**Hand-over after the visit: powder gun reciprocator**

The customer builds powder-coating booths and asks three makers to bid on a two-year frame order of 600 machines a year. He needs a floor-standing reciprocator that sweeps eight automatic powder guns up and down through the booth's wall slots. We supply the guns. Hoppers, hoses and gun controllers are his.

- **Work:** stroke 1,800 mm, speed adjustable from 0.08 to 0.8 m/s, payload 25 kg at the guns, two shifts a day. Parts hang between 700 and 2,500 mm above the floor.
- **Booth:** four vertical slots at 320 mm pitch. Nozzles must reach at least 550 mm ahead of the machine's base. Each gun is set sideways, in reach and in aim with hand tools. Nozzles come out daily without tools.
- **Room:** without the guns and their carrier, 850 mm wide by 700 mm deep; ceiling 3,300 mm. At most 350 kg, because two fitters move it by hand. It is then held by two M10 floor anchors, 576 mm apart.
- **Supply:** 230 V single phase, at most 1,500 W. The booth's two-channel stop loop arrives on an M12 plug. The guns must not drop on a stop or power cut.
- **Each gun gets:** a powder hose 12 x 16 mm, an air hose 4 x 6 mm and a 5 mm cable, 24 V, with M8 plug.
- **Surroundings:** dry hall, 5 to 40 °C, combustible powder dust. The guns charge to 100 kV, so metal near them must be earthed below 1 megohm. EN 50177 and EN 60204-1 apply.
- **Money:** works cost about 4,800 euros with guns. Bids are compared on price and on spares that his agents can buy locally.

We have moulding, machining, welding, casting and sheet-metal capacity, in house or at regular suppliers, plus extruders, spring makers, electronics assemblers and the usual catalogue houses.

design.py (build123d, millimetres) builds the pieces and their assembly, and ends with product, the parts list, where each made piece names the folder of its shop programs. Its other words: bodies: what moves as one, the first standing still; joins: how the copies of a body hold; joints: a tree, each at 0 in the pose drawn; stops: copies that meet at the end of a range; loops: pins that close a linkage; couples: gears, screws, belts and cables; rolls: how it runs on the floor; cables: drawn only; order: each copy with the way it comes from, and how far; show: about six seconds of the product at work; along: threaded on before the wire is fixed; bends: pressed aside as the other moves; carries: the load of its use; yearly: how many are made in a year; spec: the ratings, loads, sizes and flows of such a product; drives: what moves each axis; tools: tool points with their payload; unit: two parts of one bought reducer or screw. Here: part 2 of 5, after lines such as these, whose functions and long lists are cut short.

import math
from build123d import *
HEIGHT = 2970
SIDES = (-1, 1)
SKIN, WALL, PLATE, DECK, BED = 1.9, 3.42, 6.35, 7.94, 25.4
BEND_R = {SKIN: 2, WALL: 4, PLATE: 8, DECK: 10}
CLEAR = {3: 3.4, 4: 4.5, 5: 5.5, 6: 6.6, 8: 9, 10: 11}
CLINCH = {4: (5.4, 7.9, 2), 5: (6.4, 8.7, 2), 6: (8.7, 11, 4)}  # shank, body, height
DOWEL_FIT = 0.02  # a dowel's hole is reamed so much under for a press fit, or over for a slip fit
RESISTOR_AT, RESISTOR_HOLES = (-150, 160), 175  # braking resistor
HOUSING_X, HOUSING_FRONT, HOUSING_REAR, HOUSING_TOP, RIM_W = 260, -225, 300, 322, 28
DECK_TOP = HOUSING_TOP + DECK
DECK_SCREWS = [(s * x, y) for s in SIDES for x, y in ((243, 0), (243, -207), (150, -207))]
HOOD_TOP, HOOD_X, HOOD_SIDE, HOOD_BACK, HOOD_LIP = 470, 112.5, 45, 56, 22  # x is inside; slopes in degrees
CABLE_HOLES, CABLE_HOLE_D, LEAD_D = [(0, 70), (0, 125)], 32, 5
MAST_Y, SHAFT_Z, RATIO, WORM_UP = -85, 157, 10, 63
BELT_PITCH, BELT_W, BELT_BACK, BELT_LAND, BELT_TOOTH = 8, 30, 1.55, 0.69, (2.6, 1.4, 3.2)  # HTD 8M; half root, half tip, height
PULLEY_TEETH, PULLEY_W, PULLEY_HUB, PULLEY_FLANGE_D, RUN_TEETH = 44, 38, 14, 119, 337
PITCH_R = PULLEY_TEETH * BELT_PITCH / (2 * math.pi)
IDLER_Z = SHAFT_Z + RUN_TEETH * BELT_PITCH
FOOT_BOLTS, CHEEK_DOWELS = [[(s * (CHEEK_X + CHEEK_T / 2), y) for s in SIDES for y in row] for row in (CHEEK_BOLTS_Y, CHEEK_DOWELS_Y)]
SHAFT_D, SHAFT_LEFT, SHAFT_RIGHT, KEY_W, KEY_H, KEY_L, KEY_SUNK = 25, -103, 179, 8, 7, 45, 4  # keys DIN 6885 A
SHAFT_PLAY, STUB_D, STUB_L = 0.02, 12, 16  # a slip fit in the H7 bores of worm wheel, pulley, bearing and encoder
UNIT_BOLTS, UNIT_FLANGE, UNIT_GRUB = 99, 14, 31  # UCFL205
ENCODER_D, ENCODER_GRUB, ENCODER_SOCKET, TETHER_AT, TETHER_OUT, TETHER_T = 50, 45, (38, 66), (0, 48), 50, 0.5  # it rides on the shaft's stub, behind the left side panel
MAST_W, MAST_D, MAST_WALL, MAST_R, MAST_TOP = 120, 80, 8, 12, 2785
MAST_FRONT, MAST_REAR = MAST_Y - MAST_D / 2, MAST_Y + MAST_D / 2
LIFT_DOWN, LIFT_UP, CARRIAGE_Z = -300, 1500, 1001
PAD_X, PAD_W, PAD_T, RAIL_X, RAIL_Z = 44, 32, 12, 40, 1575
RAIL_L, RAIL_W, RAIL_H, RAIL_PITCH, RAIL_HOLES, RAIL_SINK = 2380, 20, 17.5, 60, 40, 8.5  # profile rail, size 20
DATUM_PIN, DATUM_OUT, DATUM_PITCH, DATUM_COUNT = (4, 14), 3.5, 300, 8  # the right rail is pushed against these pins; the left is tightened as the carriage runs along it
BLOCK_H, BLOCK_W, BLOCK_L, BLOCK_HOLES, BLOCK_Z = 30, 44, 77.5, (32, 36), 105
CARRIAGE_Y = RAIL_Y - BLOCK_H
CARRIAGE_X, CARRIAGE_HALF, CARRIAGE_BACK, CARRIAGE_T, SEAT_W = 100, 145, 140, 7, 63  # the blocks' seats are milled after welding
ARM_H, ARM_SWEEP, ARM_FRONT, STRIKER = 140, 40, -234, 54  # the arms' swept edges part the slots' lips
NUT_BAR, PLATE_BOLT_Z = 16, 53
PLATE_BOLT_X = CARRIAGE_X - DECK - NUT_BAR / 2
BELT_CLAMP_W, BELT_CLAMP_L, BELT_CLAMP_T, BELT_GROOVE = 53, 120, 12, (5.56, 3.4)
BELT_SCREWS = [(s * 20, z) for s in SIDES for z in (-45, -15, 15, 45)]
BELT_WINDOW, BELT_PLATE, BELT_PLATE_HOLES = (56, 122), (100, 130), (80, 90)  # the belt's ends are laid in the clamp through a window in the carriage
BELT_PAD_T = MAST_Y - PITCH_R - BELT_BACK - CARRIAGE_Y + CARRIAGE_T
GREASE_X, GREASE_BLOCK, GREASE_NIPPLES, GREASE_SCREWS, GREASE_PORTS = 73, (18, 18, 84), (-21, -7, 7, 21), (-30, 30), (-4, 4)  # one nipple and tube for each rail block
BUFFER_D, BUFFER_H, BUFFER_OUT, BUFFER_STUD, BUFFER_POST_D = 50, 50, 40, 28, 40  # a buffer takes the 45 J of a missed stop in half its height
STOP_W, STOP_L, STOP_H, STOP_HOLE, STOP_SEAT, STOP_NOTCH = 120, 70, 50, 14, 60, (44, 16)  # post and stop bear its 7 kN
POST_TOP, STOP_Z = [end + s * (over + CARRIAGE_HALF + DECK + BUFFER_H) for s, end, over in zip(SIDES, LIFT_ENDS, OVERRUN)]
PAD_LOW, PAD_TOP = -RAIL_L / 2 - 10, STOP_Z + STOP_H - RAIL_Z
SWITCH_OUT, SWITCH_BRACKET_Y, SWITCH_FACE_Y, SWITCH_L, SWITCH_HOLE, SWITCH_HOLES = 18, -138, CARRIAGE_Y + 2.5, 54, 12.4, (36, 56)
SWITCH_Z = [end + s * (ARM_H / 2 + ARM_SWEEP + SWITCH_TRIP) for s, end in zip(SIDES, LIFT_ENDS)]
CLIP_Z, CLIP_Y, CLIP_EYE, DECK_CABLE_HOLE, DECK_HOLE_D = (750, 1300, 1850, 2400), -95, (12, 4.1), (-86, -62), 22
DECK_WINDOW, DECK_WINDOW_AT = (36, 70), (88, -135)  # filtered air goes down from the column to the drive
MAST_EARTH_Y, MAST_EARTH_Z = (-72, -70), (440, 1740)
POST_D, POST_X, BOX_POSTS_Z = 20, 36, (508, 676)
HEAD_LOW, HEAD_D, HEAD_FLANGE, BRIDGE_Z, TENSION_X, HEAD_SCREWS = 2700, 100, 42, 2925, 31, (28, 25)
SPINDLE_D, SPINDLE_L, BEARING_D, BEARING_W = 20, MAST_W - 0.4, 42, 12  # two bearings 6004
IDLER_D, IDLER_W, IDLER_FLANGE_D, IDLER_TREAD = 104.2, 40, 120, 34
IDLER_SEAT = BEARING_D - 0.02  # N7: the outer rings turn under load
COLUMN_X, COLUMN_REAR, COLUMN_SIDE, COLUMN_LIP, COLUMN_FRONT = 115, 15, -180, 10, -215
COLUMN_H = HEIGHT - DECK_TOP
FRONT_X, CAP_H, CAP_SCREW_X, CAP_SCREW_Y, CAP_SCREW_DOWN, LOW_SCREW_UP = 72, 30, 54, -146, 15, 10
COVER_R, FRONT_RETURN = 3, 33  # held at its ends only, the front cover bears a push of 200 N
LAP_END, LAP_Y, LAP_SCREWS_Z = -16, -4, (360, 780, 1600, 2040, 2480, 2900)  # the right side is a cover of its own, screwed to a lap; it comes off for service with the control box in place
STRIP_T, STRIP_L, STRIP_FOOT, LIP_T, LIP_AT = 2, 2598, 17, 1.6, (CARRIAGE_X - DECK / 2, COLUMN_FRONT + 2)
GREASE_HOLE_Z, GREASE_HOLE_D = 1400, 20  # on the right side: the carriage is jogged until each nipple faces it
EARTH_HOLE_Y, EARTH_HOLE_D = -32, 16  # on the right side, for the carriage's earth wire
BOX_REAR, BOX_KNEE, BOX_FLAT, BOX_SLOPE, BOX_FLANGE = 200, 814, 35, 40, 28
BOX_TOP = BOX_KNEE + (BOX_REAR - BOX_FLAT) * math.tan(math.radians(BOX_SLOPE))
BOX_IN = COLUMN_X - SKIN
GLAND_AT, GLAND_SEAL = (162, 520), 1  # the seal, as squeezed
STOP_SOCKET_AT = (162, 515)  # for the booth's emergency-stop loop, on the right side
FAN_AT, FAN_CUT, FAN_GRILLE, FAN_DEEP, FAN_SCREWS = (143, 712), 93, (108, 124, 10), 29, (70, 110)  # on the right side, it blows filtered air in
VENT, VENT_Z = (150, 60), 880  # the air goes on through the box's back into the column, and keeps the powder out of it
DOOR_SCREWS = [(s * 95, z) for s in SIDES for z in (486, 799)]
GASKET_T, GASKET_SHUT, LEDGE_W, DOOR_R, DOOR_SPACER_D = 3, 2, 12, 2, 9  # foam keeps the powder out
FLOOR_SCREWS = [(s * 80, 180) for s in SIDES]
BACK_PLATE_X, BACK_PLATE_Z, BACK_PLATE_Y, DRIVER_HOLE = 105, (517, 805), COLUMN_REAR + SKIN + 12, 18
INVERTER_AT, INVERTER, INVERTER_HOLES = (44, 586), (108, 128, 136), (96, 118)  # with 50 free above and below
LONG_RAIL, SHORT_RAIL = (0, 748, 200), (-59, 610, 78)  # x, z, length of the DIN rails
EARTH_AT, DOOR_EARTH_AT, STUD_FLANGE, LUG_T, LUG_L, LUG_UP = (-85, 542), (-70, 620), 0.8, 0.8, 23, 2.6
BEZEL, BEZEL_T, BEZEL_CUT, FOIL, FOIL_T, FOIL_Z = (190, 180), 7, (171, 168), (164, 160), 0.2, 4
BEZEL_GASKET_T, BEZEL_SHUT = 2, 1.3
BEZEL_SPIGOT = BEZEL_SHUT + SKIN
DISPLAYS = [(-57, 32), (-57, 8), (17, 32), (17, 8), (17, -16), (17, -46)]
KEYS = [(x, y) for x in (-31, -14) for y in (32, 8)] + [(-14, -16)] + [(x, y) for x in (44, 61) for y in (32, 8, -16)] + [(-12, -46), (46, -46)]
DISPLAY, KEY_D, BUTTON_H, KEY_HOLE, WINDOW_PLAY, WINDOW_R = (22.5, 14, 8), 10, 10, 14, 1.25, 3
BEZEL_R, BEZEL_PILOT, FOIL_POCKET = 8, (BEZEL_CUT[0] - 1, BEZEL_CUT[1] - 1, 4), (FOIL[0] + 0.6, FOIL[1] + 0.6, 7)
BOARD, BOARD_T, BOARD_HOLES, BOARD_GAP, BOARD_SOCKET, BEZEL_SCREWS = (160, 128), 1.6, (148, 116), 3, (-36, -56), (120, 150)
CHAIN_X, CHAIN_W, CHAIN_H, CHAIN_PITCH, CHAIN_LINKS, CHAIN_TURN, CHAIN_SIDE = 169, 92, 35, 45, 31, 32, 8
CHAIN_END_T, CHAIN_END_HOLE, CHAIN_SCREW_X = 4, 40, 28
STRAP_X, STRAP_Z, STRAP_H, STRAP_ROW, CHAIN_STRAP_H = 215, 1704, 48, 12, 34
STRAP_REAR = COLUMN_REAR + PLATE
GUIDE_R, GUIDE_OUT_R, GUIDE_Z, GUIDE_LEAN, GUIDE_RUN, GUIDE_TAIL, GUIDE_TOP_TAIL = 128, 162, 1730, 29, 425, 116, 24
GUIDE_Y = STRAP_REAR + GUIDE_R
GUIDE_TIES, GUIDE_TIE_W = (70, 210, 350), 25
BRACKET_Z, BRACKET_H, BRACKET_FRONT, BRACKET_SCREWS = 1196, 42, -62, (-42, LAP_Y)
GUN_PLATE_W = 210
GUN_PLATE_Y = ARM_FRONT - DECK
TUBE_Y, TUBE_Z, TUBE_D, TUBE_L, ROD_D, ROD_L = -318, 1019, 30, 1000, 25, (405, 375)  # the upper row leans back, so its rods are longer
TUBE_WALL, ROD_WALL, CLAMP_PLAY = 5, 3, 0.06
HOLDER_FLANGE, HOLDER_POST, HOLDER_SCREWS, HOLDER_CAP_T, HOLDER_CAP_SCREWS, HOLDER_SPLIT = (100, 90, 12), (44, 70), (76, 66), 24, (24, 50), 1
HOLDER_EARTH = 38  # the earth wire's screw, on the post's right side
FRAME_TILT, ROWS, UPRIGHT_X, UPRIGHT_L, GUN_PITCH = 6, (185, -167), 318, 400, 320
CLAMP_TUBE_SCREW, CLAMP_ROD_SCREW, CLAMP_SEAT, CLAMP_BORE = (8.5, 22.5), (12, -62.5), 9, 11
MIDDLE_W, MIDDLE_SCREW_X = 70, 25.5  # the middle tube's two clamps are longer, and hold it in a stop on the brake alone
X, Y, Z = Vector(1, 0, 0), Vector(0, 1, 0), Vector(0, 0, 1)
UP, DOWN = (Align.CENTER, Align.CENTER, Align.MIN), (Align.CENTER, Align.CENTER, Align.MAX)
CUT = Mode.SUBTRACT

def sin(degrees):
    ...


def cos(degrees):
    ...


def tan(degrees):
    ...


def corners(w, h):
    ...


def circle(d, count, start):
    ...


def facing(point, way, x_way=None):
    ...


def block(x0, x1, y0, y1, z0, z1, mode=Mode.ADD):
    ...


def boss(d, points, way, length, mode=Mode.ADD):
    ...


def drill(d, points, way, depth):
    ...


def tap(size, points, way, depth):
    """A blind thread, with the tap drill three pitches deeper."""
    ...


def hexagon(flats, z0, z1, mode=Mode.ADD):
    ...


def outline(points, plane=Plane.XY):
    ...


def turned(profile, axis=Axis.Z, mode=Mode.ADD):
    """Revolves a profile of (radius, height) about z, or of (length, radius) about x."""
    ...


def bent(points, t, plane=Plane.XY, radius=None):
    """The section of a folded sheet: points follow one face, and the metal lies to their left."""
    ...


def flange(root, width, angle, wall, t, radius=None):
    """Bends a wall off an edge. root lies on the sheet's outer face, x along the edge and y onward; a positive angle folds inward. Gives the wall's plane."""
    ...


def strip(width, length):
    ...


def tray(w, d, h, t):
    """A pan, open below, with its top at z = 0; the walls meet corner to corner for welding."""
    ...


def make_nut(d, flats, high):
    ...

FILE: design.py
def belt_point(s, out):
    """The point s along the belt, which climbs the front run first, and out beyond its pitch line."""
    run, wrap, r = IDLER_Z - SHAFT_Z, math.pi * PITCH_R, PITCH_R + out
    back, s = divmod(s, run + wrap)
    turn = max(s - run, 0) / PITCH_R
    y, z = -r * math.cos(turn), min(s, run) + r * math.sin(turn)
    return (-y, run - z) if back else (y, z)


def make_belt():
    (root, tip, high), run = BELT_TOOTH, IDLER_Z - SHAFT_Z
    tooth = [(-root, 0), (-tip, high), (tip, high), (root, 0)]
    teeth = [belt_point((k + 0.5) * BELT_PITCH + s, -BELT_LAND - h) for k in range(2 * RUN_TEETH + PULLEY_TEETH) for s, h in tooth]
    with BuildSketch() as back:
        with Locations((0, run / 2)):
            SlotCenterToCenter(run, 2 * (PITCH_R + BELT_BACK), rotation=90)
    with BuildPart() as belt:  # an open length, whose ends butt in the carriage's clamp
        extrude(Plane.XY.offset(-BELT_W / 2) * Face(back.sketch.wire(), [Wire.make_polygon(teeth)]), BELT_W, dir=Z)
    return belt.part


def make_unit_housing():
    with BuildPart() as housing:
        with BuildSketch():
            Polygon(*[(a * x, b * y) for a, b, pair in ((1, 1, 1), (-1, 1, -1), (-1, -1, 1), (1, -1, -1)) for x, y in ((55, 14.4), (12.7, 31.5))[::pair]], align=None)
            Circle(34)
            with Locations(*circle(UNIT_BOLTS, 2, 0)):
                Circle(15.5)
        extrude(amount=UNIT_FLANGE)
        Cone(33, 31, 27, align=UP)
        turned([(0, 0), (16.9, 0), (16.9, 9.95), (20.05, 9.95), (20.05, 22.05), (16.9, 22.05), (16.9, 27), (0, 27)], mode=CUT)
        drill(16, circle(UNIT_BOLTS, 2, 0), Z, UNIT_FLANGE)
    return housing.part


def make_unit_ring():
    with BuildPart() as ring:
        turned([(SHAFT_D / 2, 1.7), (16.85, 1.7), (16.85, 10), (20, 10), (20, 22), (16.85, 22), (16.85, 35.8), (SHAFT_D / 2, 35.8)])
        for x, y in circle(2, 3, 30)[:2]:
            drill(6, [(0, 0, UNIT_GRUB)], (x, y, 0), 20)
    return ring.part


def make_encoder_ring():
    r, face = STUB_D / 2, TETHER_OUT
    with BuildPart() as ring:  # the hollow shaft and its collar; z = 0 is the cheek's outer face
        turned([(r, face - 10), (13, face - 10), (13, face - 0.5), (8, face - 0.5), (8, face + 20), (0, face + 20), (0, face + 6), (r, face + 6)])
        for way in (X, -X):
            drill(4, [(0, 0, ENCODER_GRUB)], way, 13)
    return ring.part


def make_encoder_reader():
    with BuildPart() as reader:  # the case runs on the hollow shaft in its own bearings; a spring tether keeps it from turning
        boss(ENCODER_D, [(0, 0, TETHER_OUT)], Z, 30)
        chamfer(reader.edges().group_by(Axis.Z)[-1], 1.5)
        block(-7, 7, 0, TETHER_AT[1] + 7, TETHER_OUT, TETHER_OUT + TETHER_T)
        boss(12, [(0, 0, ENCODER_SOCKET[1])], -X, ENCODER_SOCKET[0])  # connector M12 A
        drill(16.1, [(0, 0, TETHER_OUT)], Z, 20.1)
        drill(CLEAR[5], [(*TETHER_AT, TETHER_OUT)], Z, TETHER_T)
    return reader.part


def make_tether_post():
    with BuildPart() as post:
        hexagon(8, 0, TETHER_OUT)
        boss(5, [(0, 0, 0)], -Z, 8)
        drill(5, [(0, 0, TETHER_OUT)], -Z, 10)
    return post.part


def make_braking_resistor():
    with BuildPart() as resistor:
        Box(60, RESISTOR_HOLES - 20, 30, align=UP)
        with Locations((0, 0, 30)), GridLocations(8, 1, 7, 1):
            Box(3, RESISTOR_HOLES, 6, mode=CUT)
        Box(40, RESISTOR_HOLES + 14, 2, align=UP)
        drill(CLEAR[5], circle(RESISTOR_HOLES, 2, 90), Z, 2)
    return resistor.part


# ---- Column ----

def make_deck():
    with BuildPart() as deck:
        with BuildSketch():
            with Locations((0, (HOUSING_FRONT + COLUMN_REAR) / 2)):
                RectangleRounded(2 * HOUSING_X, COLUMN_REAR - HOUSING_FRONT, 2)
            with Locations(*[(0, MAST_Y + s * (PITCH_R - 1)) for s in SIDES]):  # for the belt
                RectangleRounded(BELT_W + 12, 16, 4, mode=CUT)
            with Locations((0, MAST_Y), DECK_CABLE_HOLE):  # the mast's vent and the way of the switch leads
                Circle(DECK_HOLE_D / 2, mode=CUT)
            with Locations(*[(s * DECK_WINDOW_AT[0], DECK_WINDOW_AT[1]) for s in SIDES]):
                RectangleRounded(*DECK_WINDOW, 8, mode=CUT)
        extrude(amount=DECK)
        drill(CLEAR[8], DECK_SCREWS, Z, DECK)
        drill(CLEAR[10], FOOT_BOLTS, Z, DECK)
    return deck.part


def make_mast():
    with BuildPart() as mast:
        with BuildSketch():
            RectangleRounded(MAST_W, MAST_D, MAST_R)
            RectangleRounded(MAST_W - 2 * MAST_WALL, MAST_D - 2 * MAST_WALL, MAST_R - MAST_WALL, mode=CUT)
        extrude(amount=MAST_TOP - DECK_TOP)
        holes = [(SWITCH_BRACKET_Y + u, z) for u in SWITCH_HOLES for z in SWITCH_Z] + [(CLIP_Y, z) for z in CLIP_Z]
        drill(5, [(-MAST_W / 2, y - MAST_Y, z - DECK_TOP) for y, z in holes], X, MAST_WALL)
    return mast.part


RAIL_SCREWS = [(k - (RAIL_HOLES - 1) / 2) * RAIL_PITCH for k in range(RAIL_HOLES)]


DATUM_PINS = [((k - (DATUM_COUNT - 1) / 2) * DATUM_PITCH, -(RAIL_W + DATUM_PIN[0]) / 2, 0) for k in range(DATUM_COUNT)]


def pad_blank(side):
    """x runs up the rail's middle, and z = 0 is its seat."""
    middle = side * (RAIL_X - PAD_X)
    block(PAD_LOW, PAD_TOP, middle - PAD_W / 2, middle + PAD_W / 2, -PAD_T, 0)
    drill(5, [(u, 0, 0) for u in RAIL_SCREWS], -Z, PAD_T)
    drill(10, [(STOP_Z + STOP_HOLE - RAIL_Z, middle, 0)], -Z, PAD_T)


def make_rail_pad():
    with BuildPart() as pad:
        pad_blank(-1)
    return pad.part


def make_master_pad():
    with BuildPart() as pad:
        pad_blank(1)
        drill(DATUM_PIN[0] - DOWEL_FIT, DATUM_PINS, -Z, PAD_T)
    return pad.part


def rail_section(play):
    w, waist, h = RAIL_W / 2 + play, 7.3 + play, RAIL_H
    half = [(w, 0), (w, 0.45 * h), (waist, 0.58 * h), (waist, 0.68 * h), (w, 0.8 * h), (w, h - 1 + play), (w - 1, h + play)]
    return outline(half + [(-y, z) for y, z in half[::-1]], Plane.YZ)


def make_rail():
    with BuildPart() as rail:
        extrude(rail_section(0), RAIL_L / 2, both=True)
        drill(6, [(u, 0, 0) for u in RAIL_SCREWS], Z, RAIL_H)
        drill(9.5, [(u, 0, RAIL_H) for u in RAIL_SCREWS], -Z, RAIL_SINK)
    return rail.part


def make_rail_block():
    with BuildPart() as runner:
        block(-25.25, 25.25, -BLOCK_W / 2, BLOCK_W / 2, 4.6, BLOCK_H)
        block(-BLOCK_L / 2, BLOCK_L / 2, 0.7 - BLOCK_W / 2, BLOCK_W / 2 - 0.7, 4.6, BLOCK_H - 1.3)  # end caps and wipers
        extrude(rail_section(0.05), BLOCK_L / 2, both=True, mode=CUT)
        drill(5, [(u, v, BLOCK_H) for v, u in corners(*BLOCK_HOLES)], -Z, 7)
    return runner.part


BLOCK_SCREWS = [(x + u, z + v) for x, z in corners(2 * RAIL_X, 2 * BLOCK_Z) for u, v in corners(*BLOCK_HOLES)]


CARRIAGE_REAR = DECK - CARRIAGE_T


def make_carriage(machined=True):
    front, root = ARM_FRONT - CARRIAGE_Y, ARM_H / 2 + ARM_SWEEP
    with BuildPart() as carriage:  # its arms reach out through the column's slots; y = 0 is the blocks' seat
        extrude(bent([(CARRIAGE_X, front), (CARRIAGE_X, CARRIAGE_REAR), (-CARRIAGE_X, CARRIAGE_REAR), (-CARRIAGE_X, front)], DECK), root, both=True)
        for s in SIDES:
            extrude(outline([(front, s * ARM_H / 2), (front + ARM_SWEEP, s * root), (front, s * root)], Plane.YZ), CARRIAGE_X, both=True, mode=CUT)
        with BuildSketch(Plane.XZ.offset(-CARRIAGE_REAR)):
            RectangleRounded(CARRIAGE_BACK, 2 * CARRIAGE_HALF, 8)
        extrude(amount=DECK)
        with BuildSketch(Plane.XZ.offset(-CARRIAGE_REAR)):
            RectangleRounded(*BELT_WINDOW, 2)
        extrude(amount=DECK, mode=CUT)
        drill(CLEAR[5], [(x, CARRIAGE_REAR, z) for x, z in BLOCK_SCREWS + [(GREASE_X, z) for z in GREASE_SCREWS]], -Y, DECK)
        drill(6, [(x, CARRIAGE_REAR, z) for x, z in corners(*BELT_PLATE_HOLES)], -Y, DECK)
        if machined:
            with Locations(*[(0, 0, s * BLOCK_Z) for s in SIDES]):
                Box(2 * CARRIAGE_X, CARRIAGE_REAR, SEAT_W, align=(Align.CENTER, Align.MIN, Align.CENTER), mode=CUT)
    return carriage.part


def make_striker():
    with BuildPart() as striker:  # it meets the buffer
        with BuildSketch():
            RectangleRounded(STRIKER, STRIKER, 4)
        extrude(amount=DECK)
    return striker.part


def make_belt_plate():
    with BuildPart() as plate:
        with BuildSketch():
            RectangleRounded(*BELT_PLATE, 6)
        extrude(amount=DECK)
        drill(CLEAR[5], BELT_SCREWS, Z, DECK)
        drill(CLEAR[6], corners(*BELT_PLATE_HOLES), Z, DECK)
    return plate.part


def make_grease_block():
    w, d, _ = GREASE_BLOCK
    with BuildPart() as nipple:  # DIN 71412 A
        hexagon(7, 0, 3)
        turned([(0, 3), (3, 3), (2.45, 4.4), (2.45, 5.8), (3.25, 6.8), (3.25, 7.9), (1.6, 10.5), (0, 10.5)])
    with BuildPart() as manifold:
        Box(*GREASE_BLOCK, align=(Align.CENTER, Align.MIN, Align.CENTER))
        with Locations(*[facing((w / 2, d / 2, z), X) for z in GREASE_NIPPLES]):
            add(nipple.part)
        drill(5, [(0, 0, z) for z in GREASE_SCREWS], Y, 10)
    return manifold.part


def make_nut_bar():
    with BuildPart() as bar:
        Box(NUT_BAR, NUT_BAR, ARM_H)
        drill(8, [(0, -NUT_BAR / 2, s * PLATE_BOLT_Z) for s in SIDES], Y, NUT_BAR)
    return bar.part


def make_belt_pad():
    with BuildPart() as pad:
        Box(BELT_CLAMP_L, BELT_CLAMP_W, BELT_PAD_T, align=DOWN)
        drill(CLEAR[5], [(z, x) for x, z in BELT_SCREWS], -Z, BELT_PAD_T)
    return pad.part


BELT_GROOVES = [k * BELT_PITCH for k in range(-7, 8)]


def make_belt_clamp():
    with BuildPart() as clamp:  # its ribs lie between the teeth of the HTD 8M belt, seven at each end
        Box(BELT_CLAMP_L, BELT_CLAMP_W, BELT_CLAMP_T, align=DOWN)
        for s in SIDES:
            block(-BELT_CLAMP_L / 2, BELT_CLAMP_L / 2, s * (BELT_W / 2 + 1), s * BELT_CLAMP_W / 2, -BELT_GROOVE[1], 0, CUT)
        with Locations(*[(u, 0, 0) for u in BELT_GROOVES]):
            Box(BELT_GROOVE[0], BELT_CLAMP_W, BELT_GROOVE[1], align=DOWN, mode=CUT)
        drill(5, [(z, x) for x, z in BELT_SCREWS], -Z, BELT_CLAMP_T)
    return clamp.part


STOP_BORE = 17.5
BUFFER_POST_L = POST_TOP - DECK_TOP


def make_end_stop():
    with BuildPart() as stop:  # the upper one; z = 0 is the buffer's face
        with BuildSketch():
            Rectangle(STOP_W, STOP_L, align=(Align.CENTER, Align.MAX))
            Rectangle(*STOP_NOTCH, align=(Align.CENTER, Align.MAX), mode=CUT)  # the belt passes here
        extrude(amount=-STOP_H)
        drill(CLEAR[10], [(s * PAD_X, 0, -STOP_HOLE) for s in SIDES], -Y, STOP_L)
        drill(STOP_BORE, [(s * PAD_X, -STOP_SEAT, -STOP_HOLE) for s in SIDES], -Y, STOP_L)
        tap(10, [(0, -BUFFER_OUT, 0)], -Z, BUFFER_STUD + 3)
    return stop.part


def make_buffer_post():
    with BuildPart() as post:
        Cylinder(BUFFER_POST_D / 2, BUFFER_POST_L, align=DOWN)
        drill(10, [(0, 0, 0)], -Z, BUFFER_POST_L)
    return post.part


def make_buffer_stud():
    with BuildPart() as stud:
        turned([(0, -BUFFER_STUD), (4, -BUFFER_STUD), (5, 1 - BUFFER_STUD), (5, 0), (BUFFER_D / 2 - 0.3, 0), (BUFFER_D / 2 - 0.3, 3), (0, 3)])
    return stud.part


def make_buffer_rubber():
    with BuildPart() as rubber:
        boss(BUFFER_D, [(0, 0, 3)], Z, BUFFER_H - 3)
        fillet(rubber.edges().sort_by(Axis.Z)[-1], 3)
    return rubber.part


def make_switch_bracket():
    with BuildPart() as bracket:
        extrude(bent([(-SWITCH_OUT - 16, 0), (0, 0), (0, SWITCH_HOLES[1] + 10)], WALL), 18, both=True)
        drill(SWITCH_HOLE, [(-SWITCH_OUT, 0, 0)], Y, WALL)
        with BuildSketch(Plane.YZ):
            with Locations(*[(u, 0) for u in SWITCH_HOLES]):
                SlotOverall(20, CLEAR[5], rotation=90)
        extrude(amount=-WALL, mode=CUT)
    return bracket.part


def make_limit_switch():
    with BuildPart() as switch:
        turned([(0, 0), (5.4, 0), (6, 0.6), (6, SWITCH_L - 0.6), (5.4, SWITCH_L), (0, SWITCH_L)])
    return switch.part


def make_cable_clip():
    with BuildPart() as clip:
        block(-6, 6, -6, CLIP_EYE[0], 0, 1.6)
        boss(2 * CLIP_EYE[1] - 0.2, [(-6, *CLIP_EYE)], X, 12)
        drill(LEAD_D, [(-6, *CLIP_EYE)], X, 12)
        drill(CLEAR[5], [(0, 0, 0)], Z, 1.6)
    return clip.part


POST_L = COLUMN_REAR - SKIN - MAST_REAR
POSTS = [(s * POST_X, z) for z in (*BOX_POSTS_Z, STRAP_Z) for s in SIDES]


def make_cover_post():
    with BuildPart() as post:
        Cylinder(POST_D / 2, POST_L, align=DOWN)
        tap(8, [(0, 0, 0)], -Z, 20)
    return post.part


COVER_BAR = (2 * (FRONT_X - SKIN - COVER_R - 1), 12, 2 * LOW_SCREW_UP)


def make_cover_bar():
    with BuildPart() as bar:
        Box(*COVER_BAR, align=(Align.CENTER, Align.MIN, Align.MIN))
        drill(6, [(s * CAP_SCREW_X, 0, LOW_SCREW_UP) for s in SIDES], Y, COVER_BAR[1])
    return bar.part


def make_head_cheek():
    top = HEIGHT - WALL - IDLER_Z
    with BuildPart() as cheek:
        extrude(bent([(HEAD_FLANGE, top), (0, top), (0, HEAD_LOW - IDLER_Z)], PLATE, Plane.XZ), HEAD_D / 2, both=True)
        with BuildSketch(Plane.YZ):
            SlotOverall(33, CLEAR[8], rotation=90)
        extrude(amount=PLATE, mode=CUT)
        drill(6, [(HEAD_SCREWS[0], s * HEAD_SCREWS[1], top) for s in SIDES], -Z, PLATE)
    return cheek.part


def make_head_bridge():
    with BuildPart() as bridge:
        Box(MAST_W, MAST_D - 20, DECK, align=UP)
        drill(CLEAR[8], circle(2 * TENSION_X, 2, 0), Z, DECK)
    return bridge.part


def make_locking_plate():
    with BuildPart() as plate:
        with BuildSketch():
            RectangleRounded(50, 32, 4)
            Circle(CLEAR[8] / 2, mode=CUT)
        extrude(amount=PLATE)
    return plate.part


SPINDLE_THREAD, SPINDLE_GROOVE = 15, (1.3, 19)  # DIN 471 20: width, floor


def make_idler_spindle():
    wide, floor = SPINDLE_GROOVE
    with BuildPart() as spindle:
        boss(SPINDLE_D, [(-SPINDLE_L / 2, 0, 0)], X, SPINDLE_L)
        chamfer(spindle.edges().filter_by(GeomType.CIRCLE), 1)
        for s in SIDES:
            turned([(s * BEARING_W, floor / 2), (s * (BEARING_W + wide), floor / 2), (s * (BEARING_W + wide), SPINDLE_D), (s * BEARING_W, SPINDLE_D)], Axis.X, CUT)
            tap(8, [(s * SPINDLE_L / 2, 0, 0)], -s * X, SPINDLE_THREAD)
            drill(8, [(s * TENSION_X, 0, SPINDLE_D / 2)], -Z, SPINDLE_D)
    return spindle.part


IDLER_GROOVE, IDLER_SHOULDER = (1.85, 44.5), 36  # DIN 472 42: width, floor


def make_idler():
    w, tread, seat, (wide, floor) = IDLER_W / 2, IDLER_TREAD / 2, IDLER_SEAT / 2, IDLER_GROOVE
    rim = [(IDLER_FLANGE_D / 2, w), (IDLER_FLANGE_D / 2, tread), (IDLER_D / 2, tread)]
    bore = [(IDLER_SHOULDER / 2, -w), (IDLER_SHOULDER / 2, -BEARING_W), (seat, -BEARING_W), (seat, BEARING_W), (floor / 2, BEARING_W), (floor / 2, BEARING_W + wide), (seat, BEARING_W + wide), (seat, w - 1), (seat + 1, w)]
    with BuildPart() as idler:
        turned(bore + rim + [(r, -z) for r, z in rim[::-1]])
    return idler.part


def make_bearing_ring(inner):
    race = [(13.5, 0), (13.5, 4), (15, 4), (15, 8), (13.5, 8), (13.5, BEARING_W)]
    with BuildPart() as ring:
        if inner:
            turned([(SPINDLE_D / 2, 0), *race, (SPINDLE_D / 2, BEARING_W)])
        else:
            turned([(BEARING_D / 2, 0), (17, 0), (17, 0.5), (13.55, 0.5), (13.55, 3.95), (15.05, 3.95), (15.05, 8.05), (13.55, 8.05), (13.55, 11.5), (17, 11.5), (17, BEARING_W), (BEARING_D / 2, BEARING_W)])
    return ring.part


CAP_W, CAP_D, CAP_Y = 2 * (COLUMN_X - SKIN), COLUMN_REAR - COLUMN_FRONT - 2 * SKIN, (COLUMN_REAR + COLUMN_FRONT) / 2
CAP_TOP_SCREWS = [(x, MAST_Y + y) for x, y in corners(MAST_W + 2 * HEAD_SCREWS[0], 2 * HEAD_SCREWS[1])]


def make_top_cap():
    with BuildPart() as cap:
        tray(CAP_W, CAP_D, CAP_H, WALL)
        drill(CLEAR[6], [(x, y - CAP_Y) for x, y in CAP_TOP_SCREWS], -Z, WALL)
        for s in SIDES:
            drill(CLINCH[6][0], [(s * CAP_W / 2, CAP_SCREW_Y - CAP_Y, -CAP_SCREW_DOWN)], -s * X, WALL)
            drill(CLINCH[6][0], [(e * CAP_SCREW_X, s * CAP_D / 2, -CAP_SCREW_DOWN) for e in SIDES], -s * Y, WALL)
    return cap.part


GREASE_Y = CARRIAGE_Y + CARRIAGE_REAR + GREASE_BLOCK[1] / 2


def vent(z):
    """The window from the control box into the column."""
    with Locations((0, COLUMN_REAR, z)):
        Box(VENT[0], 2 * SKIN, VENT[1], mode=CUT)


COLUMN_EDGE, LAP_X, CAP_NOTCH = [(COLUMN_X - COLUMN_LIP, COLUMN_SIDE - COLUMN_LIP), (COLUMN_X, COLUMN_SIDE)], COLUMN_X - SKIN, COLUMN_H - CAP_H - 1


def column_side(s):
    """The notch and the screw hole for the cap."""
    block(0, s * COLUMN_X, COLUMN_FRONT, COLUMN_SIDE + 5, CAP_NOTCH, COLUMN_H, CUT)
    drill(CLEAR[6], [(s * COLUMN_X, CAP_SCREW_Y, COLUMN_H - CAP_SCREW_DOWN)], -s * X, SKIN)


def make_column_cover():
    with BuildPart() as cover:
        extrude(bent([(LAP_X, LAP_END), (LAP_X, COLUMN_REAR), (-COLUMN_X, COLUMN_REAR), *[(-x, y) for x, y in COLUMN_EDGE[::-1]]], SKIN, radius=COVER_R), COLUMN_H, dir=Z)
        column_side(-1)
        block(LAP_X - 7, COLUMN_X, LAP_END, COLUMN_REAR, CAP_NOTCH, COLUMN_H, CUT)
        drill(CLINCH[6][0], [(-COLUMN_X, y, BRACKET_Z - DECK_TOP) for y in BRACKET_SCREWS], X, SKIN)
        drill(CLINCH[6][0], [(LAP_X, LAP_Y, z - DECK_TOP) for z in (*LAP_SCREWS_Z, BRACKET_Z)], -X, SKIN)
        drill(CLEAR[6], [(s * CAP_SCREW_X, COLUMN_REAR, COLUMN_H - CAP_SCREW_DOWN) for s in SIDES], -Y, SKIN)
        drill(CLEAR[8], [(x, COLUMN_REAR, z - DECK_TOP) for x, z in POSTS], -Y, SKIN)
        vent(VENT_Z - DECK_TOP)
    return cover.part


def make_side_cover():
    with BuildPart() as cover:
        extrude(bent([*COLUMN_EDGE, (COLUMN_X, COLUMN_REAR - SKIN)], SKIN, radius=COVER_R), COLUMN_H, dir=Z)
        column_side(1)
        drill(CLINCH[6][0], [(COLUMN_X, BRACKET_SCREWS[0], BRACKET_Z - DECK_TOP)], -X, SKIN)
        drill(CLEAR[6], [(COLUMN_X, LAP_Y, z - DECK_TOP) for z in (*LAP_SCREWS_Z, BRACKET_Z)], -X, SKIN)
        drill(GREASE_HOLE_D, [(COLUMN_X, GREASE_Y, GREASE_HOLE_Z - DECK_TOP)], -X, SKIN)
        drill(EARTH_HOLE_D, [(COLUMN_X, EARTH_HOLE_Y, MAST_EARTH_Z[1] - DECK_TOP)], -X, SKIN)
    return cover.part


def make_front_cover():
    with BuildPart() as cover:
        extrude(bent([(-FRONT_X, FRONT_RETURN), (-FRONT_X, 0), (FRONT_X, 0), (FRONT_X, FRONT_RETURN)], SKIN, radius=COVER_R), COLUMN_H, dir=Z)
        for s in SIDES:  # notched for the cap
            block(s * (FRONT_X - 7), s * FRONT_X, 0, FRONT_RETURN, CAP_NOTCH, COLUMN_H, CUT)
        drill(CLEAR[6], [(s * CAP_SCREW_X, 0, z) for s in SIDES for z in (LOW_SCREW_UP, COLUMN_H - CAP_SCREW_DOWN)], Y, SKIN)
    return cover.part


# The two lips of each slot meet in a V and shut it; the carriage's arm presses them aside as it passes. Each section lies about the edge that it is glued to.
OUTER_AT = (COLUMN_X - COLUMN_LIP - SKIN * cos(45), COLUMN_SIDE - COLUMN_LIP + SKIN * sin(45))
(INNER_X, INNER_Y), (OUTER_X, OUTER_Y) = [(LIP_AT[0] - x, LIP_AT[1] - y) for x, y in ((FRONT_X, COLUMN_FRONT), OUTER_AT)]
INNER_STRIP = [(0, COVER_R + 2), (STRIP_T, COVER_R + 2), (STRIP_T, STRIP_FOOT - STRIP_T), (15, STRIP_FOOT - STRIP_T), (INNER_X - LIP_T, INNER_Y), (INNER_X, INNER_Y), (16, STRIP_FOOT), (0, STRIP_FOOT)]
OUTER_STRIP = [(7, 7), (7 - STRIP_T * cos(45), 7 + STRIP_T * sin(45)), (-STRIP_T, 1), (OUTER_X, OUTER_Y), (OUTER_X + LIP_T, OUTER_Y), (0, 0)]


def make_inner_strip():
    with BuildPart() as seal:
        extrude(outline(INNER_STRIP), STRIP_L / 2, both=True)
    return seal.part


def make_outer_strip():
    with BuildPart() as seal:
        extrude(outline(OUTER_STRIP), STRIP_L / 2, both=True)
    return seal.part


# ---- Control box ----

KEYPAD = Plane((0, (BOX_FLAT + BOX_REAR) / 2, (BOX_TOP + BOX_KNEE) / 2), x_dir=-X, z_dir=(0, sin(BOX_SLOPE), cos(BOX_SLOPE)))
BOX_FRONT, DOOR_Y = COLUMN_REAR + SKIN, BOX_REAR - SKIN - GASKET_SHUT
DOOR, DOOR_HOLES = (2 * BOX_IN - 1, BOX_KNEE - HOOD_TOP - 2), [(x, z - HOOD_TOP - 1) for x, z in DOOR_SCREWS]
LEDGE_LOW, LEDGE_TOP = HOOD_TOP + BOX_FLANGE - 2, BOX_KNEE - BOX_FLANGE
GASKET_WINDOW = (2 * (BOX_IN - LEDGE_W), LEDGE_TOP - LEDGE_LOW)
DIN_SCREWS = [(x + s * (l / 2 - 5), z) for x, z, l in (LONG_RAIL, SHORT_RAIL) for s in SIDES]
INVERTER_SCREWS = [(INVERTER_AT[0] + x, INVERTER_AT[1] + z) for x, z in corners(*INVERTER_HOLES)]


def make_box_shell():
    with BuildPart() as shell:
        extrude(bent([(-COLUMN_X, BOX_REAR), (-COLUMN_X, COLUMN_REAR), (COLUMN_X, COLUMN_REAR), (COLUMN_X, BOX_REAR)], SKIN), BOX_TOP - HOOD_TOP, dir=Z)
        extrude(outline([(BOX_FLAT, BOX_TOP - HOOD_TOP), (BOX_REAR, BOX_KNEE - HOOD_TOP), (BOX_REAR, BOX_TOP - HOOD_TOP)], Plane.YZ), COLUMN_X, both=True, mode=CUT)
        drill(CLEAR[8], [(x, COLUMN_REAR, z - HOOD_TOP) for x, z in POSTS[:4]], Y, SKIN)
        drill(16.2, [(-COLUMN_X, GLAND_AT[0], GLAND_AT[1] - HOOD_TOP)], X, SKIN)
        drill(16.2, [(COLUMN_X, STOP_SOCKET_AT[0], STOP_SOCKET_AT[1] - HOOD_TOP)], -X, SKIN)
        vent(VENT_Z - HOOD_TOP)
        with BuildSketch(Plane((COLUMN_X, FAN_AT[0], FAN_AT[1] - HOOD_TOP), x_dir=Y, z_dir=X)):
            Rectangle(FAN_CUT, FAN_CUT)
            with Locations(*corners(*FAN_SCREWS)):
                Circle(CLINCH[4][0] / 2)
        extrude(amount=-SKIN, mode=CUT)
    return shell.part

def make_box_desk():
    knee = (BOX_REAR - DOOR_Y) * tan(BOX_SLOPE)
    with BuildPart() as desk:
        extrude(bent([(DOOR_Y, -BOX_FLANGE), (DOOR_Y, knee), (BOX_FLAT, BOX_TOP - BOX_KNEE), (BOX_FRONT, BOX_TOP - BOX_KNEE)], SKIN, Plane.YZ), BOX_IN, both=True)
        fillet(desk.edges().filter_by(Axis.Z).group_by(Axis.Y)[0], BEND_R[SKIN])  # it lies close in the shell's bends, and is welded all round
        with BuildSketch(Plane(KEYPAD.origin - Z * BOX_KNEE, KEYPAD.x_dir, KEYPAD.z_dir)):
            RectangleRounded(*BEZEL_CUT, 3)
        extrude(amount=-SKIN, mode=CUT)
        drill(CLINCH[5][0], [(x, DOOR_Y, z - BOX_KNEE) for x, z in DOOR_SCREWS[1::2]], -Y, SKIN)
    return desk.part


def make_box_floor():
    with BuildPart() as floor:
        extrude(bent([(BOX_FRONT, 0), (DOOR_Y, 0), (DOOR_Y, LEDGE_LOW - HOOD_TOP)], SKIN, Plane.YZ), BOX_IN, both=True)
        fillet(floor.edges().filter_by(Axis.Z).group_by(Axis.Y)[0], BEND_R[SKIN])
        drill(CABLE_HOLE_D, CABLE_HOLES, Z, SKIN)
        drill(CLEAR[6], FLOOR_SCREWS, Z, SKIN)
        drill(CLINCH[5][0], [(x, DOOR_Y, z - HOOD_TOP) for x, z in DOOR_SCREWS[::2]], -Y, SKIN)
    return floor.part


def make_box_door():
    with BuildPart() as door:
        with BuildSketch():
            RectangleRounded(*DOOR, DOOR_R, align=(Align.CENTER, Align.MIN))
        extrude(amount=SKIN)
        drill(CLEAR[5], DOOR_HOLES, Z, SKIN)
    return door.part


def make_door_gasket():
    with BuildPart() as gasket:
        with BuildSketch():
            RectangleRounded(*DOOR, DOOR_R, align=(Align.CENTER, Align.MIN))
            with Locations((0, DOOR[1] / 2)):
                RectangleRounded(*GASKET_WINDOW, DOOR_R, mode=CUT)
        extrude(amount=GASKET_T)
        drill(DOOR_SPACER_D, DOOR_HOLES, Z, GASKET_T)
    return gasket.part


def make_door_ledge():
    with BuildPart() as ledge:
        Box(LEDGE_W, LEDGE_TOP - LEDGE_LOW, SKIN, align=(Align.CENTER, Align.MIN, Align.MIN))
    return ledge.part


def make_back_plate():
    x, wall, (low, top) = BACK_PLATE_X, COLUMN_REAR + SKIN - BACK_PLATE_Y, BACK_PLATE_Z
    with BuildPart() as plate:
        extrude(bent([(x, wall), (x, 0), (-x, 0), (-x, wall)], SKIN), top - low, dir=Z)
        drill(CLINCH[4][0], [(u, 0, z - low) for u, z in DIN_SCREWS + INVERTER_SCREWS], -Y, SKIN)
        drill(DRIVER_HOLE, [(u, 0, z - low) for u, z in POSTS[2:4]], -Y, SKIN)  # the box's upper screws go in through these
    return plate.part


def make_din_rail(length):
    half = [(13.5, 0), (13.5, 6.5), (17.5, 6.5), (17.5, 7.5), (12.5, 7.5), (12.5, 1)]  # EN 60715, 35 x 7.5
    with BuildPart() as rail:
        extrude(outline(half + [(-y, z) for y, z in half[::-1]], Plane.YZ), length / 2, both=True)
        drill(CLEAR[4], circle(length - 10, 2, 0), Z, 1)
    return rail.part


def make_din_unit(w, h, d, poles):
    """A unit that clips on the DIN rail, with a row of terminals above and below its nose."""
    nose = min(22.5, h / 2 - 16)
    with BuildPart() as unit:
        block(-w / 2, w / 2, -h / 2, h / 2, 3, d - 18)
        block(-w / 2, w / 2, -nose, nose, 3, d)
        block(-w / 2, w / 2, -17, 17, 3, 6.5, CUT)
        block(-w / 2, w / 2, -17.55, 17.55, 6.45, 7.5, CUT)
        block(-w / 2, w / 2, -19.5, -18.7, 3, 20, CUT)  # the catch springs here
        drill(min(5, w / poles - 1.5), [((k + 0.5) * w / poles - w / 2, s * (h / 2 - 7), d - 18) for k in range(poles) for s in SIDES], -Z, 4)
    return unit.part


def make_inverter():
    w, h, d = INVERTER
    with BuildPart() as inverter:
        Box(w, h, 4, align=UP)
        block(-w / 2, w / 2, 11 - h / 2, h / 2 - 11, 0, d)
        with Locations((0, 0, 6)), GridLocations(8, 1, 12, 1):  # the heat sink's channels
            Box(5, h, 44, align=UP, mode=CUT)
        block(-30, 10, 20, 38, d - 1, d, CUT)
        boss(24, [(28, 24, d)], Z, 5)
        drill(CLEAR[4], corners(*INVERTER_HOLES), Z, 4)
    return inverter.part


def make_fan_housing():
    (w, h, high), side = FAN_GRILLE, FAN_CUT - 1
    with BuildPart() as housing:  # z = 0 is the wall's outer face
        with BuildSketch():
            RectangleRounded(w, h, 6)
        extrude(amount=high)
        chamfer(housing.edges().group_by(Axis.Z)[-1], 1.5)
        Box(side, side, FAN_DEEP, align=DOWN)
        drill(side - 4, [(0, 0, 0)], -Z, FAN_DEEP)
        Box(side - 2, side - 2, high - 2, align=UP, mode=CUT)
        with GridLocations(1, 10, 1, 9):
            Box(side - 6, 6, high, align=UP, mode=CUT)
        with Locations((0, 0, -FAN_DEEP)):  # the motor on its struts
            Cylinder(18.5, 3, align=UP)
            with PolarLocations(0, 2, angular_range=180):
                Box(side - 1, 4, 3, align=UP)
        boss(16, [(0, 0, -FAN_DEEP)], Z, 18)
        drill(CLEAR[4], corners(*FAN_SCREWS), Z, high)
    return housing.part


def make_filter_mat():
    with BuildPart() as mat:
        Box(FAN_CUT - 3, FAN_CUT - 3, FAN_GRILLE[2] - 2, align=UP)
    return mat.part


def make_fan_rotor():
    with BuildPart() as rotor:
        with Locations((0, 0, 14 - FAN_DEEP)):
            Cylinder(18.5, 21)
            with PolarLocations(29.5, 7):
                Box(24, 22, 1.2, rotation=(38, 0, 0))
        drill(16.1, [(0, 0, -FAN_DEEP)], Z, 18.05)
    return rotor.part


def make_earth_lug():
    with BuildPart() as lug:
        boss(12, [(0, 0, 0)], Z, LUG_T)
        block(0, 12, -2, 2, 0, LUG_T)
        boss(5, [(LUG_L - 12, 0, LUG_UP)], X, 12)
        drill(6.4, [(0, 0, 0)], Z, LUG_T)
    return lug.part


def make_earth_stud():
    with BuildPart() as stud:
        turned([(0, 0), (3.75, 0), (3.75, STUD_FLANGE), (3, STUD_FLANGE), (3, 9.4), (2.4, 10), (0, 10)])
    return stud.part


def make_earth_nut():
    with BuildPart() as nut:
        turned([(3, 0), (7.1, 0), (7.1, 1.1), (5, 2), (3, 2)])
        add(make_nut(6, 10, 6))
    return nut.part


def make_grommet(hole, panel, leads):
    """About the middle of the panel; each lead is gripped in a hole of its own."""
    r, t = hole / 2, panel / 2
    with BuildPart() as grommet:
        turned([(0, -t - 2), (r, -t - 2), (r + 1, -t - 0.5), (r + 1, -t), (r, -t), (r, t), (r + 3, t), (r + 3, t + 2), (0, t + 2)])
        for x, y, d in leads:
            drill(d, [(x, y, -t - 2)], Z, panel + 4)
    return grommet.part


def make_gland():
    with BuildPart() as gland:
        turned([(0, -8), (7.3, -8), (8, -7.3), (8, 0), (8, 14), (9.1, 14), (9.1, 18), (6.5, 23), (0, 23)])
        hexagon(19, 0, 5.5)
        hexagon(19, 6.5, 15)
        drill(8, [(0, 0, -8)], Z, 31)
    return gland.part


def make_stop_socket():
    with BuildPart() as socket:  # M12 A, with an M16 x 1.5 panel thread
        turned([(0, -16), (6, -16), (6, -8), (8, -8), (8, 0), (7, 0), (7, 9), (0, 9)])
        hexagon(19, 0, 3)
        turned([(4, 2), (6, 2), (6, 9), (4, 9)], mode=CUT)
        drill(1.2, [(x, y, 9) for x, y in circle(5, 4, 45)], -Z, 6)
    return socket.part


def keypad_openings():
    """The windows of displays and keys, for use in a sketch."""
    with Locations(*DISPLAYS):
        RectangleRounded(DISPLAY[0] + 2 * WINDOW_PLAY, DISPLAY[1] + 2 * WINDOW_PLAY, WINDOW_R, mode=CUT)
    with Locations(*KEYS):
        Circle(KEY_HOLE / 2, mode=CUT)


def make_bezel():
    with BuildPart() as bezel:
        with BuildSketch():
            RectangleRounded(*BEZEL, BEZEL_R)
            keypad_openings()
        extrude(amount=BEZEL_T)
        chamfer(bezel.faces().sort_by(Axis.Z)[-1].outer_wire().edges(), 1)
        with BuildSketch():
            RectangleRounded(*BEZEL_PILOT)
            keypad_openings()
        extrude(amount=-BEZEL_SPIGOT)
        with BuildSketch(Plane.XY.offset(FOIL_Z)):
            RectangleRounded(*FOIL_POCKET)
        extrude(amount=BEZEL_T, mode=CUT)
        drill(3, [(x, y, FOIL_Z) for x, y in corners(*BOARD_HOLES)], -Z, FOIL_Z + BEZEL_SPIGOT)
        drill(4, [(x, y, FOIL_Z) for x, y in corners(*BEZEL_SCREWS)], -Z, FOIL_Z + BEZEL_SPIGOT)
    return bezel.part


def make_key_foil():
    with BuildPart() as foil:  # unbroken: the displays are read and the keys pressed through it
        with BuildSketch():
            RectangleRounded(*FOIL, 7)
        extrude(amount=FOIL_T)
    return foil.part


def make_bezel_gasket():
    with BuildPart() as gasket:
        with BuildSketch():
            RectangleRounded(*BEZEL, BEZEL_R)
            RectangleRounded(*BEZEL_CUT, BEZEL_PILOT[2], mode=CUT)
        extrude(amount=BEZEL_GASKET_T)
    return gasket.part


def make_keypad_board():
    with BuildPart() as board:
        Box(*BOARD, BOARD_T, align=UP)
        drill(3.2, corners(*BOARD_HOLES), Z, BOARD_T)
    return board.part


def make_display():
    with BuildPart() as display:
        Box(*DISPLAY, align=UP)
    return display.part


def make_key_switch():
    with BuildPart() as key:
        Box(6, 6, 3.6, align=UP)
        boss(3.5, [(0, 0, 0)], Z, 6)
        boss(KEY_D, [(0, 0, 5)], Z, BUTTON_H - 5)
        fillet(key.edges().sort_by(Axis.Z)[-1], 1)
    return key.part


def make_keypad_clamp():
    with BuildPart() as clamp:
        with BuildSketch():
            with Locations((0, 6)):
                RectangleRounded(14, 26, 3)
            Circle(CLEAR[4] / 2, mode=CUT)
        extrude(amount=SKIN)
    return clamp.part


# ---- Hose guides and drag chains ----

CHAIN_SCREWS = [s * CHAIN_X + e * CHAIN_SCREW_X for s in SIDES for e in SIDES]
GUIDE_W = CHAIN_W - 2 * SKIN
GUIDE_OUT, GUIDE_DOWN = Vector(cos(GUIDE_LEAN), -sin(GUIDE_LEAN)), Vector(-sin(GUIDE_LEAN), -cos(GUIDE_LEAN))
GUIDE_KINK = GUIDE_OUT * (GUIDE_R - SKIN) + GUIDE_DOWN * (GUIDE_RUN + (BEND_R[SKIN] + SKIN) * tan(GUIDE_LEAN / 2))
BRACKET_Y = GUIDE_Y + GUIDE_KINK.X


def make_guide_strap():
    with BuildPart() as strap:
        with BuildSketch():
            RectangleRounded(2 * STRAP_X, STRAP_H, 3)
        extrude(amount=PLATE)
        drill(CLEAR[8], circle(2 * POST_X, 2, 0), Z, PLATE)
        drill(6, [(x, s * STRAP_ROW) for x in CHAIN_SCREWS for s in SIDES], Z, PLATE)
    return strap.part


def make_guide_floor():
    with BuildPart() as floor:
        block(-GUIDE_W / 2, GUIDE_W / 2, -GUIDE_R, SKIN - GUIDE_R, -GUIDE_TOP_TAIL, 0)
        run = flange(Plane((0, -GUIDE_R, 0), x_dir=X, z_dir=-Y), GUIDE_W, 180 + GUIDE_LEAN, strip(GUIDE_W, GUIDE_RUN), SKIN, GUIDE_R - SKIN)
        flange(run.shift_origin(run.from_local_coords((0, GUIDE_RUN, 0))), GUIDE_W, -GUIDE_LEAN, strip(GUIDE_W, GUIDE_TAIL), SKIN)
        for y, z in ((-GUIDE_R, STRAP_Z + STRAP_ROW), (GUIDE_KINK.X, BRACKET_Z)):
            drill(CLEAR[6], [(s * CHAIN_SCREW_X, y, z - GUIDE_Z) for s in SIDES], Y, SKIN)
    return floor.part


def make_guide_cheek():
    r, outer = GUIDE_R - SKIN, GUIDE_OUT * GUIDE_OUT_R
    toe = outer + GUIDE_DOWN * ((outer.X - GUIDE_KINK.X - 6) / sin(GUIDE_LEAN))
    with BuildPart() as cheek:
        with BuildSketch():
            with BuildLine():
                Line((-r, 0), (-GUIDE_OUT_R, 0))
                ThreePointArc((-GUIDE_OUT_R, 0), (0, GUIDE_OUT_R), outer)
                Polyline(outer, toe, (GUIDE_KINK.X, toe.Y), GUIDE_KINK, GUIDE_OUT * r)
                ThreePointArc(GUIDE_OUT * r, (0, r), (-r, 0))
            make_face()
        extrude(amount=SKIN, dir=Z)
    return cheek.part


def make_guide_tie():
    with BuildPart() as tie:
        Box(CHAIN_W, GUIDE_TIE_W, SKIN, align=UP)
    return tie.part


def make_guide_bracket():
    with BuildPart() as bracket:
        extrude(bent([(STRAP_X - COLUMN_X, 0), (0, 0), (0, BRACKET_FRONT - BRACKET_Y)], WALL), BRACKET_H / 2, both=True)
        drill(CLEAR[6], [(0, y - BRACKET_Y, 0) for y in BRACKET_SCREWS], X, WALL)
        drill(CLINCH[6][0], [(x - COLUMN_X, 0, 0) for x in CHAIN_SCREWS[2:]], -Y, WALL)
    return bracket.part


def make_chain_strap():
    with BuildPart() as strap:
        with BuildSketch():
            RectangleRounded(2 * STRAP_X, CHAIN_STRAP_H, 3)
        extrude(amount=PLATE)
        drill(CLEAR[8], circle(2 * PLATE_BOLT_X, 2, 0), Z, PLATE)
        drill(6, [(x, 0) for x in CHAIN_SCREWS], Z, PLATE)
    return strap.part


def chain_plates(z, far, pins):
    """Side plates, round at z and reaching to far: the inner pair has the pins, the outer pair the eyes."""
    w, r = CHAIN_W / 2, CHAIN_H / 2
    x0, x1 = (w - CHAIN_SIDE, w - CHAIN_SIDE / 2 - 0.1) if pins else (w - CHAIN_SIDE / 2 + 0.1, w)
    for s in SIDES:
        block(s * x0, s * x1, -r, r, z, far)
        boss(CHAIN_H, [(s * x0, 0, z)], s * X, x1 - x0)
        boss(10 if pins else 10.2, [(s * x0, 0, z)], s * X, w - x0, Mode.ADD if pins else CUT)


def make_chain_link():
    w, r, mid = CHAIN_W / 2, CHAIN_H / 2, -CHAIN_PITCH / 2
    with BuildPart() as link:
        for s in SIDES:
            block(s * (w - CHAIN_SIDE), s * w, -r, r, -7, 7 - CHAIN_PITCH)
        drill(CHAIN_H + 0.8, [(-w, 0, 0), (-w, 0, -CHAIN_PITCH)], X, CHAIN_W)
        chain_plates(0, mid, True)
        chain_plates(-CHAIN_PITCH, mid, False)
        for s in SIDES:
            block(CHAIN_SIDE - w, w - CHAIN_SIDE, s * r, s * (r - 4), mid - 10, mid + 10)
    return link.part


def make_chain_end(pins):
    w, r, way = CHAIN_W / 2, CHAIN_H / 2, -1 if pins else 1
    with BuildPart() as end:
        chain_plates(0, way * 26, pins)
        block(-w, w, r - CHAIN_END_T, r, way * 19, way * (CHAIN_END_HOLE + 11))
        drill(CLEAR[6], [(s * CHAIN_SCREW_X, r, way * CHAIN_END_HOLE) for s in SIDES], -Y, CHAIN_END_T)
    return end.part


CHAIN_FIXED = Vector(0, STRAP_REAR + CHAIN_END_T - CHAIN_H / 2, STRAP_Z - STRAP_ROW - CHAIN_END_HOLE)
CHAIN_MOVING = Vector(0, GUN_PLATE_Y + CHAIN_H / 2, CARRIAGE_Z - PLATE_BOLT_Z - CHAIN_END_HOLE)


def hanging(lift):
    """Each link's angle from straight down: a catenary, no tighter than the links can turn."""
    span, low, slack = CHAIN_MOVING + Z * lift - CHAIN_FIXED, CHAIN_LINKS / 2, 0.3
    for _ in range(80):
        angles = [90 + math.copysign(min(CHAIN_TURN * abs(k - low), math.degrees(math.atan(abs(k - low) / slack))), k - low) for k in range(CHAIN_LINKS)]
        low -= (span.Z / CHAIN_PITCH + sum(map(cos, angles))) / 2
        slack = max(slack - (span.Y / CHAIN_PITCH + sum(map(sin, angles))) / 9, 0.01)
    return angles


def chain_bends(lift):
    angles = hanging(lift)
    return [b - a for a, b in zip([0] + angles, angles)]


LINK_ANGLES = hanging(0)
LINK_PINS = [CHAIN_FIXED - sum((Vector(0, sin(a), cos(a)) for a in LINK_ANGLES[:k]), Vector()) * CHAIN_PITCH for k in range(CHAIN_LINKS)]


# ---- Gun frame ----

def make_gun_plate():
    with BuildPart() as plate:
        with BuildSketch():
            RectangleRounded(GUN_PLATE_W, ARM_H, 3)
        extrude(amount=DECK)
        drill(CLEAR[8], corners(2 * PLATE_BOLT_X, 2 * PLATE_BOLT_Z), Z, DECK)
        drill(8, [(x, y + TUBE_Z - CARRIAGE_Z) for x, y in corners(*HOLDER_SCREWS)], Z, DECK)
    return plate.part


HOLDER_H, HOLDER_THREAD = GUN_PLATE_Y - TUBE_Y, 22


def make_tube_holder():
    top = HOLDER_H - HOLDER_SPLIT
    with BuildPart() as holder:
        Box(*HOLDER_FLANGE, align=UP)
        Box(*HOLDER_POST, top, align=UP)
        drill(TUBE_D, [(-HOLDER_POST[0] / 2, 0, HOLDER_H)], X, HOLDER_POST[0])
        drill(CLEAR[8], corners(*HOLDER_SCREWS), Z, HOLDER_FLANGE[2])
        tap(8, [(x, y, top) for x, y in corners(*HOLDER_CAP_SCREWS)], -Z, HOLDER_THREAD)
        tap(6, [(HOLDER_POST[0] / 2, 0, HOLDER_EARTH)], -X, 12)
    return holder.part


HOLDER_CAP_SEAT, HOLDER_CAP_BORE = HOLDER_SPLIT + HOLDER_CAP_T - 9, 14


def make_holder_cap():
    with BuildPart() as cap:
        with Locations((0, 0, HOLDER_SPLIT)):
            Box(*HOLDER_POST, HOLDER_CAP_T, align=UP)
        drill(TUBE_D, [(-HOLDER_POST[0] / 2, 0, 0)], X, HOLDER_POST[0])
        drill(CLEAR[8], corners(*HOLDER_CAP_SCREWS), Z, HOLDER_CAP_SEAT)
        drill(HOLDER_CAP_BORE, [(x, y, HOLDER_CAP_SEAT) for x, y in corners(*HOLDER_CAP_SCREWS)], Z, HOLDER_CAP_T)
    return cap.part


def tube(d, wall, length):
    with BuildPart() as pipe:
        Cylinder(d / 2, length)
        Cylinder(d / 2 - wall, length, mode=CUT)
    return pipe.part


def make_cross_tube():
    return tube(TUBE_D, TUBE_WALL, TUBE_L)


def make_upright():
    return tube(ROD_D, ROD_WALL, UPRIGHT_L)


def make_upper_rod():
    return tube(ROD_D, ROD_WALL, ROD_L[0])


def make_lower_rod():
    return tube(ROD_D, ROD_WALL, ROD_L[1])


# A cross clamp's four pinch screws: the seat of each head, and the side that it goes in from
PINCH = [(Vector(s * CLAMP_TUBE_SCREW[0], -CLAMP_SEAT, CLAMP_TUBE_SCREW[1]), -Y) for s in SIDES] + [(Vector(-CLAMP_SEAT, s * CLAMP_ROD_SCREW[0], CLAMP_ROD_SCREW[1]), -X) for s in SIDES]


MIDDLE_PINCH = [(Vector(s * MIDDLE_SCREW_X, -CLAMP_SEAT, CLAMP_TUBE_SCREW[1]), -Y) for s in SIDES]  # two more, for a middle clamp
